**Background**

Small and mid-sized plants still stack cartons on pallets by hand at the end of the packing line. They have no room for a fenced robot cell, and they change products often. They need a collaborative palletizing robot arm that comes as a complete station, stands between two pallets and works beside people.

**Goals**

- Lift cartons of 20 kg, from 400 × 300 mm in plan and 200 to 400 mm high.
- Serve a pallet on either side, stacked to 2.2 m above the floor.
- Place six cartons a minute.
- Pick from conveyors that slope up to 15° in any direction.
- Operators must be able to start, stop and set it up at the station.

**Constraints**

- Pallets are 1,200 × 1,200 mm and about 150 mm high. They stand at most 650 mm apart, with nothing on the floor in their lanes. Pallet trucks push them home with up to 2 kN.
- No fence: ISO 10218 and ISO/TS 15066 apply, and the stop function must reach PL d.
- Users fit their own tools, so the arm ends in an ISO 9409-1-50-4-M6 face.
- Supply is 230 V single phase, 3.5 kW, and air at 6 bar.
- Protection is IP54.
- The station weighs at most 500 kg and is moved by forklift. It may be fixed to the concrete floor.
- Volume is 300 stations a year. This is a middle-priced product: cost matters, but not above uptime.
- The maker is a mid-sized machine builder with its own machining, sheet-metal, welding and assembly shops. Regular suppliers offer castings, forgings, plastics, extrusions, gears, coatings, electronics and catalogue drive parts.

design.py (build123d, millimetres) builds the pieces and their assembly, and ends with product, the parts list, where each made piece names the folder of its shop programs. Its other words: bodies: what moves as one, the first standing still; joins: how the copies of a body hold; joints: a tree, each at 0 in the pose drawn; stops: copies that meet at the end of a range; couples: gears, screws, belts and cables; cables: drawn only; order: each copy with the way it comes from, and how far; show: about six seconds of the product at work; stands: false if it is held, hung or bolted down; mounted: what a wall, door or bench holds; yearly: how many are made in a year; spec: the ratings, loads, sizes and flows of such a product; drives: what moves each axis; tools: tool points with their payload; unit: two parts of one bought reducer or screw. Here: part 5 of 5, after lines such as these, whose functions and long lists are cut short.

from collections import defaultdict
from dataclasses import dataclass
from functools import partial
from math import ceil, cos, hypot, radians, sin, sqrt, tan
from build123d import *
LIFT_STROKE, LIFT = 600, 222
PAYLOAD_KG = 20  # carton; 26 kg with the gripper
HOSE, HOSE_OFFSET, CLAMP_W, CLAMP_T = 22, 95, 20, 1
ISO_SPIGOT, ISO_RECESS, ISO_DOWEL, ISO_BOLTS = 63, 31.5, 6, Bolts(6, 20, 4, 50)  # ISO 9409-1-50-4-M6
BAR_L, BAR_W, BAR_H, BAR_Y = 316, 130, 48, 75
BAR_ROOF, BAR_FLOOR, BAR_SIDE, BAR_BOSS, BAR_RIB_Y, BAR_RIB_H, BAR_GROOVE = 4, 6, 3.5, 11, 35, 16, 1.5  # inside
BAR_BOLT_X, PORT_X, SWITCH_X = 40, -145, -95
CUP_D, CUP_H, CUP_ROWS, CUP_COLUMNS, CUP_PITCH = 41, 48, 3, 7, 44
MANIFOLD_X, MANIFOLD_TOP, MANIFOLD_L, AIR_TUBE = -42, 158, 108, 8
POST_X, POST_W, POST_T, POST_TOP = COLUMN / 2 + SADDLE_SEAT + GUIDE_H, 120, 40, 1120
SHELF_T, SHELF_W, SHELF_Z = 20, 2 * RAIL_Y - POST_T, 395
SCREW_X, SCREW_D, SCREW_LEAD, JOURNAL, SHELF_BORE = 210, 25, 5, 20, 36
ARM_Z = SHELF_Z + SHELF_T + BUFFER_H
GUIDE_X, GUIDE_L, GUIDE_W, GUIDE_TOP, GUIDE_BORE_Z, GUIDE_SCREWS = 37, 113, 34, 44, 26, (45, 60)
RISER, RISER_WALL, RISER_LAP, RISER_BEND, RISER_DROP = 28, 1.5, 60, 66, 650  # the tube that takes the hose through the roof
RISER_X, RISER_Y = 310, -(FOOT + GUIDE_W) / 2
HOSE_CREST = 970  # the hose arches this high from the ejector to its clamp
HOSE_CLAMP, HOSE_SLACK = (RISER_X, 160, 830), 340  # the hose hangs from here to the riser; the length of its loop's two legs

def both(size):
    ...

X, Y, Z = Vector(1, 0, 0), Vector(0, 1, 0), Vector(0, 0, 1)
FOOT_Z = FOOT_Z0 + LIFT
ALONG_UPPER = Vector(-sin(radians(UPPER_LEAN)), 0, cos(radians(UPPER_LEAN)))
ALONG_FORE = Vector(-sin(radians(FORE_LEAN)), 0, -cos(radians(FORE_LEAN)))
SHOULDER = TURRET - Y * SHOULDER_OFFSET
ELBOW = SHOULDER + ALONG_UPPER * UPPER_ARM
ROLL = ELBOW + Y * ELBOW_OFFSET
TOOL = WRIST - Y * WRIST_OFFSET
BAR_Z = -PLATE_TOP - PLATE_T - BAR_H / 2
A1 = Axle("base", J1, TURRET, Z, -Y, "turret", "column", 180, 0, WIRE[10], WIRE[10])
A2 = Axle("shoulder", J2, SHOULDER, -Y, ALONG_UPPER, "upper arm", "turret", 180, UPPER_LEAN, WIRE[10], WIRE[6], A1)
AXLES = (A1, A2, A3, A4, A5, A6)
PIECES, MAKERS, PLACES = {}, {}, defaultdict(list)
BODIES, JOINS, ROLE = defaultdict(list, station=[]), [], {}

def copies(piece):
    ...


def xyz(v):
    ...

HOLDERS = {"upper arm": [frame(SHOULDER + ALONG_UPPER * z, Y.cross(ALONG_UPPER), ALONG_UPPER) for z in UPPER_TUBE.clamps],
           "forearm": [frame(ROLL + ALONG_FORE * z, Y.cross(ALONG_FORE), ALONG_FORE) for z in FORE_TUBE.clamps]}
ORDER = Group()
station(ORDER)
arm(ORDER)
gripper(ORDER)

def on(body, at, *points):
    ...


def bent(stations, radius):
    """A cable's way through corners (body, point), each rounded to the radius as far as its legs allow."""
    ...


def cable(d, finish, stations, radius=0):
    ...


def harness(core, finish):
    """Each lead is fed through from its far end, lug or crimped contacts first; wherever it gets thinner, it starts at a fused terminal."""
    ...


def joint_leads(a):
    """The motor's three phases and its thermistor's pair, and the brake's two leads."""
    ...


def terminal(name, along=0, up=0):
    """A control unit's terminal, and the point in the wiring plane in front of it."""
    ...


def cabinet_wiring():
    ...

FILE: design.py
def hose():
    """The conduit with vacuum line, blow-off line and the vacuum switches' cable."""
    (ex, ey, ez), (x, clamp_y, clamp_z), end = terminal("Ejector")[0], HOSE_CLAMP, FOOT_Z + GUIDE_BORE_Z - RISER_BEND - RISER_DROP
    sag = (end + clamp_z - HOSE_SLACK - clamp_y + RISER_Y) / 2
    held = lambda body, k: on(body, HOLDERS[body][k], (HOSE_OFFSET, 0, -45), (HOSE_OFFSET, 0, 45))
    guide, loop = (RISER_Y, GUIDE_BORE_Z), (clamp_y - RISER_Y) / 2
    hanging = bent([*on("station", Pos(), (ex, ey, ez), (ex, ey - 110, ez), (ex, ey - 110, HOSE_CREST), (x, clamp_y, HOSE_CREST), HOSE_CLAMP, (x, clamp_y, sag)),
                    *on("column", Pos(), (x, RISER_Y, sag), (x, RISER_Y, end))], loop)
    rising = bent(on("column", Pos(0, 0, FOOT_Z), (x, RISER_Y, end - FOOT_Z), (x, *guide), (GUIDE_X, *guide)), RISER_BEND)
    along_arm = bent([
        *on("column", Pos(0, 0, FOOT_Z), (GUIDE_X, *guide), (GUIDE_X - 35, *guide), (-90, -128, 56), (-185, -190, 12), (-170, -275, -68), (-30, -335, -62)),
        *on("upper arm", Pos(SHOULDER), (96, -102, -140), (122, -96, 10), (62, -48, 112)), *held("upper arm", 0),
        *on("upper arm", Pos(SHOULDER + ALONG_UPPER * 490), (66, 0, 46)), *held("upper arm", 1),
        *on("upper arm", Pos(ELBOW), (62, 6, 78), (-35, 70, 135)), *on("upper arm", Pos(ROLL), (-135, -45, 200), (-175, 55, 110)), *held("forearm", 0),
        *on("forearm", Pos(ROLL + ALONG_FORE * 480), (-56, 0, 42)), *held("forearm", 1),
        *on("wrist", Pos(TOOL), (-172, 15, 108), (-158, -8, 5)), *on("tool", Pos(TOOL), (MANIFOLD_X, 0, -118), (MANIFOLD_X, 0, -MANIFOLD_TOP))], 90)
    return {"d": HOSE, "finish": "#141516 rubber", "through": hanging + rising[1:] + along_arm[1:]}


def air_tubes():
    tubes = []
    for y in (bar + rib for bar in both(2 * BAR_Y) for rib in both(2 * BAR_RIB_Y)):
        reach = Vector(PORT_X - MANIFOLD_X, y, 0)
        start = Vector(MANIFOLD_X, 0, 0) + reach.normalized() * HOSE / 2
        z, crest = (-255, -195) if abs(y) > BAR_Y else (-206, -222)
        points = [(start.X, start.Y, z), (*tuple(start + reach * 0.3)[:2], z), (PORT_X, y, crest), (PORT_X, y, BAR_Z + BAR_H / 2 + 5)]
        tubes.append(cable(AIR_TUBE, "#efe9d6 plastic", on("tool", Pos(TOOL), *points), 30))
    return tubes


def switch_leads():
    """24 V, signal and 0 V of each vacuum switch."""
    top, cores = BAR_Z + BAR_H / 2 + 16, {-1.5: "#6b4226 plastic", 0: "black plastic", 1.5: "#2a5fb0 plastic"}
    return [cable(1.4, finish, on("tool", Pos(TOOL + X * x), (SWITCH_X, y, top), (SWITCH_X, y, top + 14), (MANIFOLD_X, side, top + 14), (MANIFOLD_X, side, -MANIFOLD_TOP - MANIFOLD_L)))
            for bar, side in zip(both(2 * BAR_Y), both(8)) for y in [bar + BAR_RIB_Y] for x, finish in cores.items()]


def hinges(a):
    """The axis, and its motor's rotor. The first two housings turn on their outputs."""
    fixed, moving = (a.output, a.house) if a in (A1, A2) else (a.house, a.output)
    line = {"type": "hinge", "at": xyz(a.at.position), "axis": xyz(a.to_cap)}
    return [{"name": a.name, "on": fixed, "moves": moving, **line, "range": [-a.limit - a.posed, a.limit - a.posed]},
            {"name": a.rotor, "on": a.house, "moves": a.rotor, **line}]


def pose(seconds, base, shoulder, elbow, lift=0, tool=0, roll=0):
    """The wrist keeps the cups level."""
    return {"move": {"lift": lift, "base": base, "shoulder": shoulder, "elbow": elbow, "roll": roll, "wrist": shoulder + elbow, "tool": tool}, "seconds": seconds}


if __name__ == "__main__":
    assembly = Compound(children=[
        *copies("Deck"),  # Deck
        *copies("Side beam"),  # Side beam
        *copies("Joist"),  # Joist
        *copies("End beam"),  # End beam
        *copies("Foot tab"),  # Foot tab
        *copies("Cleat"),  # Cleat
        *copies("Mast pad"),  # Mast pad
        *copies("Pallet stop"),  # Pallet stop
        *copies("Earth stud"),  # Earth stud
        *copies("Beam plug"),  # Beam plug
        *copies("Levelling foot"),  # Levelling foot
        *copies("Nut M16"),  # Nut M16
        *copies("Floor anchor"),  # Floor anchor
        *copies("Pallet sensor"),  # Pallet sensor
        *copies("Sensor nut M18"),  # Sensor nut M18
        *copies("Control plate"),  # Control plate
        *copies("Cap screw M6x12"),  # Cap screw M6x12
        *copies("Breaker"),  # Breaker
        *copies("Cap screw M5x8"),  # Cap screw M5x8
        *copies("Drive supply"),  # Drive supply
        *copies("Brake chopper"),  # Brake chopper
        *copies("Logic supply"),  # Logic supply
        *copies("Safety relay"),  # Safety relay
        *copies("Contactors"),  # Contactors
        *copies("Precharge unit"),  # Precharge unit
        *copies("Controller"),  # Controller
        *copies("Lift drive"),  # Lift drive
        *copies("Ejector"),  # Ejector
        *copies("DC breaker"),  # DC breaker
        *copies("Release supply"),  # Release supply
        *copies("Earth screw"),  # Earth screw
        *copies("Mast plate"),  # Mast plate
        *copies("Dowel 8x20"),  # Dowel 8x20
        *copies("Post"),  # Post
        *copies("Dowel 6x14"),  # Dowel 6x14
        *copies("Cap screw M12x40"),  # Cap screw M12x40
        *copies("Buffer"),  # Buffer
        *copies("Drive shelf"),  # Drive shelf
        *copies("Prop rod"),  # Prop rod
        *copies("Screw bracket"),  # Screw bracket
        *copies("Bracket bearing"),  # Bracket bearing
        *copies("Cap screw M6x30"),  # Cap screw M6x30
        *copies("Cap screw M8x55"),  # Cap screw M8x55
        *copies("Rail"),  # Rail
        *copies("Carriage"),  # Carriage
        *copies("Cap screw M6x25"),  # Cap screw M6x25
        *copies("Column"),  # Column
        *copies("Column top"),  # Column top
        *copies("Saddle"),  # Saddle
        *copies("Nut arm"),  # Nut arm
        *copies("Trunk gland"),  # Trunk gland
        *copies("Cap screw M6x20"),  # Cap screw M6x20
        *copies("Ball screw"),  # Ball screw
        *copies("Ball nut"),  # Ball nut
        *copies("Lock nut"),  # Lock nut
        *copies("Coupling"),  # Coupling
        *copies("Lift gearhead"),  # Lift gearhead
        *copies("Lift motor shaft"),  # Lift motor shaft
        *copies("Cap screw M5x16"),  # Cap screw M5x16
        *copies("Lift motor"),  # Lift motor
        *copies("Cap screw M4x16"),  # Cap screw M4x16
        *copies("Top shelf"),  # Top shelf
        *copies("Bearing 6204 outer ring"),  # Bearing 6204 outer ring
        *copies("Bearing 6204 inner ring"),  # Bearing 6204 inner ring
        *copies("Cap screw M12x35"),  # Cap screw M12x35
        *copies("Limit switch"),  # Limit switch
        *copies("Console"),  # Console
        *copies("Hood"),  # Hood
        *copies("Hatch side"),  # Hatch side
        *copies("Door side"),  # Door side
        *copies("Clinch nut M5"),  # Clinch nut M5
        *copies("Leaf spacer"),  # Leaf spacer
        *copies("Trunk clamp"),  # Trunk clamp
        *copies("Hose clamp"),  # Hose clamp
        *copies("Cable clip"),  # Cable clip
        *copies("Touchscreen"),  # Touchscreen
        *copies("Screen gasket"),  # Screen gasket
        *copies("Screen glass"),  # Screen glass
        *copies("Cap screw M4x8"),  # Cap screw M4x8
        *copies("Filter fan"),  # Filter fan
        *copies("Isolator"),  # Isolator
        *copies("Safety radar"),  # Safety radar
        *copies("Front radar"),  # Front radar
        *copies("Signal box"),  # Signal box
        *copies("Push button"),  # Push button
        *copies("Panel nut M22"),  # Panel nut M22
        *copies("Stop button"),  # Stop button
        *copies("Status lamp"),  # Status lamp
        *copies("Bristles"),  # Bristles
        *copies("Brush grommet"),  # Brush grommet
        *copies("Panel nut M75"),  # Panel nut M75
        *copies("Mains gland"),  # Mains gland
        *copies("Panel nut M20"),  # Panel nut M20
        *copies("Air inlet"),  # Air inlet
        *copies("Roof wiper"),  # Roof wiper
        *copies("Button screw M5x10"),  # Button screw M5x10
        *copies("Hatch"),  # Hatch
        *copies("Hatch gasket"),  # Hatch gasket
        *copies("Pull"),  # Pull
        *copies("Button screw M5x8"),  # Button screw M5x8
        *copies("Door"),  # Door
        *copies("Door gasket"),  # Door gasket
        *copies("Hose guide"),  # Hose guide
        *copies("Riser"),  # Riser
        *copies("Foot"),  # Foot
        *copies("Base housing"),  # Base housing
        *copies("Large motor shaft"),  # Large motor shaft
        *copies("Large motor casing"),  # Large motor casing
        *copies("Large lip seal"),  # Large lip seal
        *copies("Bearing 6907 outer ring"),  # Bearing 6907 outer ring
        *copies("Bearing 6907 inner ring"),  # Bearing 6907 inner ring
        *copies("Large bearing retainer"),  # Large bearing retainer
        *copies("Large stator"),  # Large stator
        *copies("Large rotor"),  # Large rotor
        *copies("Wave spring 55"),  # Wave spring 55
        *copies("Large rear seat"),  # Large rear seat
        *copies("Cap screw M4x40"),  # Cap screw M4x40
        *copies("Tie mount"),  # Tie mount
        *copies("Button screw M3x8"),  # Button screw M3x8
        *copies("O-ring 128x1.5"),  # O-ring 128x1.5
        *copies("Dowel 6x30"),  # Dowel 6x30
        *copies("Large cross-roller outer ring"),  # Large cross-roller outer ring
        *copies("Large cross-roller inner ring"),  # Large cross-roller inner ring
        *copies("Large circular spline"),  # Large circular spline
        *copies("Large flexspline"),  # Large flexspline
        *copies("Large wave generator"),  # Large wave generator
        *copies("Cap screw M6x50"),  # Cap screw M6x50
        *copies("Large tube seal"),  # Large tube seal
        *copies("Large brake magnet"),  # Large brake magnet
        *copies("Large brake disc"),  # Large brake disc
        *copies("Cap screw M4x20"),  # Cap screw M4x20
        *copies("Large output hub"),  # Large output hub
        *copies("Diamond pin 6"),  # Diamond pin 6
        *copies("Large cable tube"),  # Large cable tube
        *copies("Large mouth bush"),  # Large mouth bush
        *copies("Large tube liner"),  # Large tube liner
        *copies("O-ring 47x1.5"),  # O-ring 47x1.5
        *copies("Cap screw M10x25"),  # Cap screw M10x25
        *copies("Large motor encoder ring"),  # Large motor encoder ring
        *copies("Set screw M3x10"),  # Set screw M3x10
        *copies("Large output encoder ring"),  # Large output encoder ring
        *copies("Set screw M3x3"),  # Set screw M3x3
        *copies("Large thermal pad"),  # Large thermal pad
        *copies("Large drive board"),  # Large drive board
        *copies("Large read head"),  # Large read head
        *copies("Board spacer M4x2"),  # Board spacer M4x2
        *copies("Board spacer M4x5"),  # Board spacer M4x5
        *copies("Cap screw M4x14"),  # Cap screw M4x14
        *copies("Bearing 6805 outer ring"),  # Bearing 6805 outer ring
        *copies("Bearing 6805 inner ring"),  # Bearing 6805 inner ring
        *copies("Large bridge"),  # Large bridge
        *copies("Cap screw M4x30"),  # Cap screw M4x30
        *copies("Grommet 20 for 5.6"),  # Grommet 20 for 5.6
        *copies("Cable tie on 5.6"),  # Cable tie on 5.6
        *copies("Large clamp"),  # Large clamp
        *copies("Shoulder housing"),  # Shoulder housing
        *copies("Dowel 6x16"),  # Dowel 6x16
        *copies("Cable tie on 4.4"),  # Cable tie on 4.4
        *copies("Upper arm tube"),  # Upper arm tube
        *copies("Band clamp 120"),  # Band clamp 120
        *copies("Hose holder 120"),  # Hose holder 120
        *copies("Shoulder fitting"),  # Shoulder fitting
        *copies("Elbow fitting"),  # Elbow fitting
        *copies("Countersunk screw M5x12"),  # Countersunk screw M5x12
        *copies("Cap screw M8x20"),  # Cap screw M8x20
        *copies("Elbow housing"),  # Elbow housing
        *copies("Medium motor shaft"),  # Medium motor shaft
        *copies("Medium motor casing"),  # Medium motor casing
        *copies("Medium lip seal"),  # Medium lip seal
        *copies("Medium bearing retainer"),  # Medium bearing retainer
        *copies("Medium stator"),  # Medium stator
        *copies("Medium rotor"),  # Medium rotor
        *copies("Wave spring 37"),  # Wave spring 37
        *copies("Medium rear seat"),  # Medium rear seat
        *copies("Cap screw M3x35"),  # Cap screw M3x35
        *copies("O-ring 103x1.5"),  # O-ring 103x1.5
        *copies("Dowel 5x24"),  # Dowel 5x24
        *copies("Medium cross-roller outer ring"),  # Medium cross-roller outer ring
        *copies("Medium cross-roller inner ring"),  # Medium cross-roller inner ring
        *copies("Medium circular spline"),  # Medium circular spline
        *copies("Medium flexspline"),  # Medium flexspline
        *copies("Medium wave generator"),  # Medium wave generator
        *copies("Cap screw M5x40"),  # Cap screw M5x40
        *copies("Medium tube seal"),  # Medium tube seal
        *copies("Dowel 6x15"),  # Dowel 6x15
        *copies("Medium brake magnet"),  # Medium brake magnet
        *copies("Medium brake disc"),  # Medium brake disc
        *copies("Cap screw M3x20"),  # Cap screw M3x20
        *copies("Medium output hub"),  # Medium output hub
        *copies("Diamond pin 4"),  # Diamond pin 4
        *copies("Medium cable tube"),  # Medium cable tube
        *copies("Medium mouth bush"),  # Medium mouth bush
        *copies("Medium tube liner"),  # Medium tube liner
        *copies("O-ring 33x1.5"),  # O-ring 33x1.5
        *copies("Medium motor encoder ring"),  # Medium motor encoder ring
        *copies("Medium output encoder ring"),  # Medium output encoder ring
        *copies("Medium thermal pad"),  # Medium thermal pad
        *copies("Medium drive board"),  # Medium drive board
        *copies("Medium read head"),  # Medium read head
        *copies("Board spacer M3x2"),  # Board spacer M3x2
        *copies("Board spacer M3x5"),  # Board spacer M3x5
        *copies("Cap screw M3x12"),  # Cap screw M3x12
        *copies("Bearing 6803 outer ring"),  # Bearing 6803 outer ring
        *copies("Bearing 6803 inner ring"),  # Bearing 6803 inner ring
        *copies("Medium bridge"),  # Medium bridge
        *copies("Cap screw M3x25"),  # Cap screw M3x25
        *copies("Grommet 13 for 4.4"),  # Grommet 13 for 4.4
        *copies("Cap screw M5x25"),  # Cap screw M5x25
        *copies("Cap screw M6x16"),  # Cap screw M6x16
        *copies("Roll housing"),  # Roll housing
        *copies("Grommet 13 for 2.2"),  # Grommet 13 for 2.2
        *copies("Medium clamp"),  # Medium clamp
        *copies("Forearm root"),  # Forearm root
        *copies("Forearm clamp"),  # Forearm clamp
        *copies("Forearm tube"),  # Forearm tube
        *copies("Countersunk screw M5x10"),  # Countersunk screw M5x10
        *copies("Band clamp 86"),  # Band clamp 86
        *copies("Hose holder 86"),  # Hose holder 86
        *copies("Wrist housing"),  # Wrist housing
        *copies("Small motor shaft"),  # Small motor shaft
        *copies("Small motor casing"),  # Small motor casing
        *copies("Small lip seal"),  # Small lip seal
        *copies("Bearing 6804 outer ring"),  # Bearing 6804 outer ring
        *copies("Bearing 6804 inner ring"),  # Bearing 6804 inner ring
        *copies("Small bearing retainer"),  # Small bearing retainer
        *copies("Small stator"),  # Small stator
        *copies("Small rotor"),  # Small rotor
        *copies("Wave spring 32"),  # Wave spring 32
        *copies("Small rear seat"),  # Small rear seat
        *copies("Cap screw M3x30"),  # Cap screw M3x30
        *copies("O-ring 63x1.5"),  # O-ring 63x1.5
        *copies("Dowel 3x16"),  # Dowel 3x16
        *copies("Small cross-roller outer ring"),  # Small cross-roller outer ring
        *copies("Small cross-roller inner ring"),  # Small cross-roller inner ring
        *copies("Small circular spline"),  # Small circular spline
        *copies("Small flexspline"),  # Small flexspline
        *copies("Small wave generator"),  # Small wave generator
        *copies("Cap screw M3x40"),  # Cap screw M3x40
        *copies("Small tube seal"),  # Small tube seal
        *copies("Dowel 4x10"),  # Dowel 4x10
        *copies("Small brake magnet"),  # Small brake magnet
        *copies("Small brake disc"),  # Small brake disc
        *copies("Cap screw M3x16"),  # Cap screw M3x16
        *copies("Small output hub"),  # Small output hub
        *copies("Diamond pin 3"),  # Diamond pin 3
        *copies("Small cable tube"),  # Small cable tube
        *copies("Small mouth bush"),  # Small mouth bush
        *copies("Small tube liner"),  # Small tube liner
        *copies("O-ring 23x1.5"),  # O-ring 23x1.5
        *copies("Small motor encoder ring"),  # Small motor encoder ring
        *copies("Small output encoder ring"),  # Small output encoder ring
        *copies("Small thermal pad"),  # Small thermal pad
        *copies("Small drive board"),  # Small drive board
        *copies("Small read head"),  # Small read head
        *copies("Bearing 6801 outer ring"),  # Bearing 6801 outer ring
        *copies("Bearing 6801 inner ring"),  # Bearing 6801 inner ring
        *copies("Small bridge"),  # Small bridge
        *copies("Grommet 9 for 2.2"),  # Grommet 9 for 2.2
        *copies("Cable tie on 2.2"),  # Cable tie on 2.2
        *copies("Tool housing"),  # Tool housing
        *copies("Grommet 9 for 1.5"),  # Grommet 9 for 1.5
        *copies("Small clamp"),  # Small clamp
        *copies("Tool flange"),  # Tool flange
        *copies("Tool socket"),  # Tool socket
        *copies("O-ring 180x2"),  # O-ring 180x2
        *copies("Large cap"),  # Large cap
        *copies("Sealing screw M3x8"),  # Sealing screw M3x8
        *copies("O-ring 146x2"),  # O-ring 146x2
        *copies("Medium cap"),  # Medium cap
        *copies("O-ring 95x2"),  # O-ring 95x2
        *copies("Small cap"),  # Small cap
        *copies("Gripper stem"),  # Gripper stem
        *copies("Dowel 5x16"),  # Dowel 5x16
        *copies("Gripper plate"),  # Gripper plate
        *copies("Vacuum bar"),  # Vacuum bar
        *copies("End gasket"),  # End gasket
        *copies("End plate"),  # End plate
        *copies("Suction cup"),  # Suction cup
        *copies("Air fitting"),  # Air fitting
        *copies("Vacuum switch"),  # Vacuum switch
        *copies("Stem clamp"),  # Stem clamp
        *copies("Air manifold"),  # Air manifold
    ])

product = {
    "name": "Collaborative palletizer",
    "yearly": 300,
    "pieces": PIECES,
    "bodies": dict(BODIES),
    # Every screw of arm, lift and gripper is set with threadlocker, which also seals those that go through a wall. Only the caps' screws go in dry, as it cracks PC-ABS.
    "joins": JOINS,
    # Each range is the axis' own; the controller's zones keep the arm off itself and off the cabinet.
    "joints": [
        {"name": "lift", "type": "slide", "on": "station", "moves": "column", "at": [POST_X, 0, ARM_Z + LIFT], "axis": [0, 0, 1], "range": [-LIFT, LIFT_STROKE - LIFT]},
        {"name": "lift screw", "type": "hinge", "on": "station", "moves": "lift screw", "at": [SCREW_X, 0, SHELF_Z], "axis": [0, 0, 1]},
        *[hinge for a in AXLES for hinge in hinges(a)]],
    "stops": [{"joint": "lift", "at": -LIFT, "between": [ROLE["nut arm"], ROLE["low buffers"][0]]},
              {"joint": "lift", "at": LIFT_STROKE - LIFT, "between": [ROLE["nut arm"], ROLE["high buffers"][0]]}],
    "couples": [
        {"follows": "lift screw", "drive": "lift", "ratio": -360 / SCREW_LEAD, "between": [ROLE["ball screw"], ROLE["ball nut"]], "unit": True},
        *[{"follows": a.rotor, "drive": a.name, "ratio": a.size.ratio * (1 if a in (A1, A2) else -1), "between": [ROLE[a.name]["wave"], ROLE[a.name]["cup"]], "unit": True} for a in AXLES]],
    # Stretched out with the carton, the arm asks 1,000 N m of the shoulder and of the base's bearing, 410 of the elbow, 110 of forearm roll and wrist and 1,650 N of the lift,
    # each within its rating; the brakes hold 1.5 times that. The controller plans the arm's moves within the 48 V supply's 3 kW, and 4.5 kW in passing.
    "drives": [
        # The lift drive limits its motor's torque to these forces.
        {"joint": "lift", "by": ROLE["lift motor"], "rated": 3600, "peak": 7200, "speed": 150, "brake": True},
        *[{"joint": a.name, "by": [ROLE[a.name]["stator"], ROLE[a.name]["rotor"]], "rated": a.size.rated, "peak": a.size.peak, "speed": a.size.speed, "brake": True} for a in AXLES]],
    "tools": [{"on": "Gripper plate-1", "at": xyz(TOOL + Z * (BAR_Z - BAR_H / 2 - CUP_H)), "payload_kg": PAYLOAD_KG}],
    # Rails: mains 230 V 16 A, through the isolator and the breaker to the three supplies and the lift drive; its earth goes to the studs on control plate, cabinet, deck, door and hatch.
    #   48 V 63 A (94 A for 5 s) from the drive supply, through the DC breaker, the contactors (the chopper lies behind them) and the trunk, whose cores run on to J1, then from board to board
    #   (red and black): 10 mm2 to J1 and J2; behind J2's fuse of 40 A, 6 mm2 to J3 and J4; behind J4's fuse of 15 A, 1.5 mm2 to J5 and J6; behind J6's fuse of 2 A, 0.5 mm2 to the tool socket.
    #   The safety relay closes the first contactor without current, then the precharge unit across the second: the boards' 3.4 mF charge with 10 A at most, and after 0.2 s the second closes.
    #   48 V 2.5 A from the release supply, through an auxiliary contact of each contactor in series, to the release line, which shares the violet sheath with the CAN pair. This line alone
    #   feeds the arm's six brake coils (1.9 A) and switches the gate drivers' supply on. While the third push button is held, its two contacts bridge those of the contactors:
    #   the axis that is chosen on the screen is freed, and sinks against its shorted winding. The safety relay reads the line back.
    #   24 V 5 A from the logic supply to controller, safety relay and fans, and on from these to screen, lamp, both radars, buttons, signal box and the ejector's valves.
    # Each drive board feeds its motor (three orange leads of 10, 4 or 1.5 mm2; 55, 26 or 10 A rated, 84, 46 or 19 A peak) and its brake (two white), reads the winding's thermistor
    # (one white pair), and carries the read head of both encoder rings, which need no lead.
    # The lift drive feeds the lift motor, its brake and its encoder in one cable, and reads both limit switches. The vacuum switches reach the controller through the hose.
    # The signal box takes both pallet sensors and the line's cable: the conveyor's carton sensor, and its run and ready signals.
    # Mains lead, trunk, lift cable and every grey cable hold all their cores, out and back, in one sheath
    # Air of 6 bar (blue) feeds the ejector; its valves switch vacuum or blow-off through hose, manifold, tubes and bars to the cups.
    # The stop button and either radar trip both channels of the safety relay: the axes stop, then 48 V and the release line drop and the lift drive's STO opens.
    # Whatever a board's processor does, its bridge is then without gate drive, and its brake closes in about 30 ms against a suppressor diode.
    "cables": [*harness(0, "red plastic"), *harness(1, "black plastic"), *harness(2, "#6a3fa0 plastic"), *[lead for a in AXLES for lead in joint_leads(a)],
               *cabinet_wiring(), hose(), *air_tubes(), *switch_leads()],
    "order": ORDER.steps,
    "show": [pose(1.7, 0, 22, -14, -LIFT), pose(1.2, 0, -4, -8, -80), pose(1.6, 100, -12, -10, 80, 80, 8), pose(1.1, 100, 14, -26, 40, 80), pose(1, 100, -8, -10, 40, 80), pose(1.2, 0, 0, 0)],
    "stands": False,
    "mounted": [*ROLE["feet"], *ROLE["anchors"]],
    # IP54 is the arm's: the cabinet's roof has only a lip and a brush round column and riser
    "spec": {"grams": 400000, "volts": 230, "watts": 3500, "ip": 54, "mates": [[ROLE["flange"], f"PCD {ISO_BOLTS.circle}"]],
             "flows": [{"of": "air", "bar": 0.6, "bore": 4, "in": xyz(TOOL + Vector(0, y, BAR_Z - BAR_H / 2 - 5)), "out": xyz(TOOL + Vector(PORT_X, y + BAR_RIB_Y, BAR_Z + BAR_H / 2))}
                       for y in both(2 * BAR_Y)]},
}
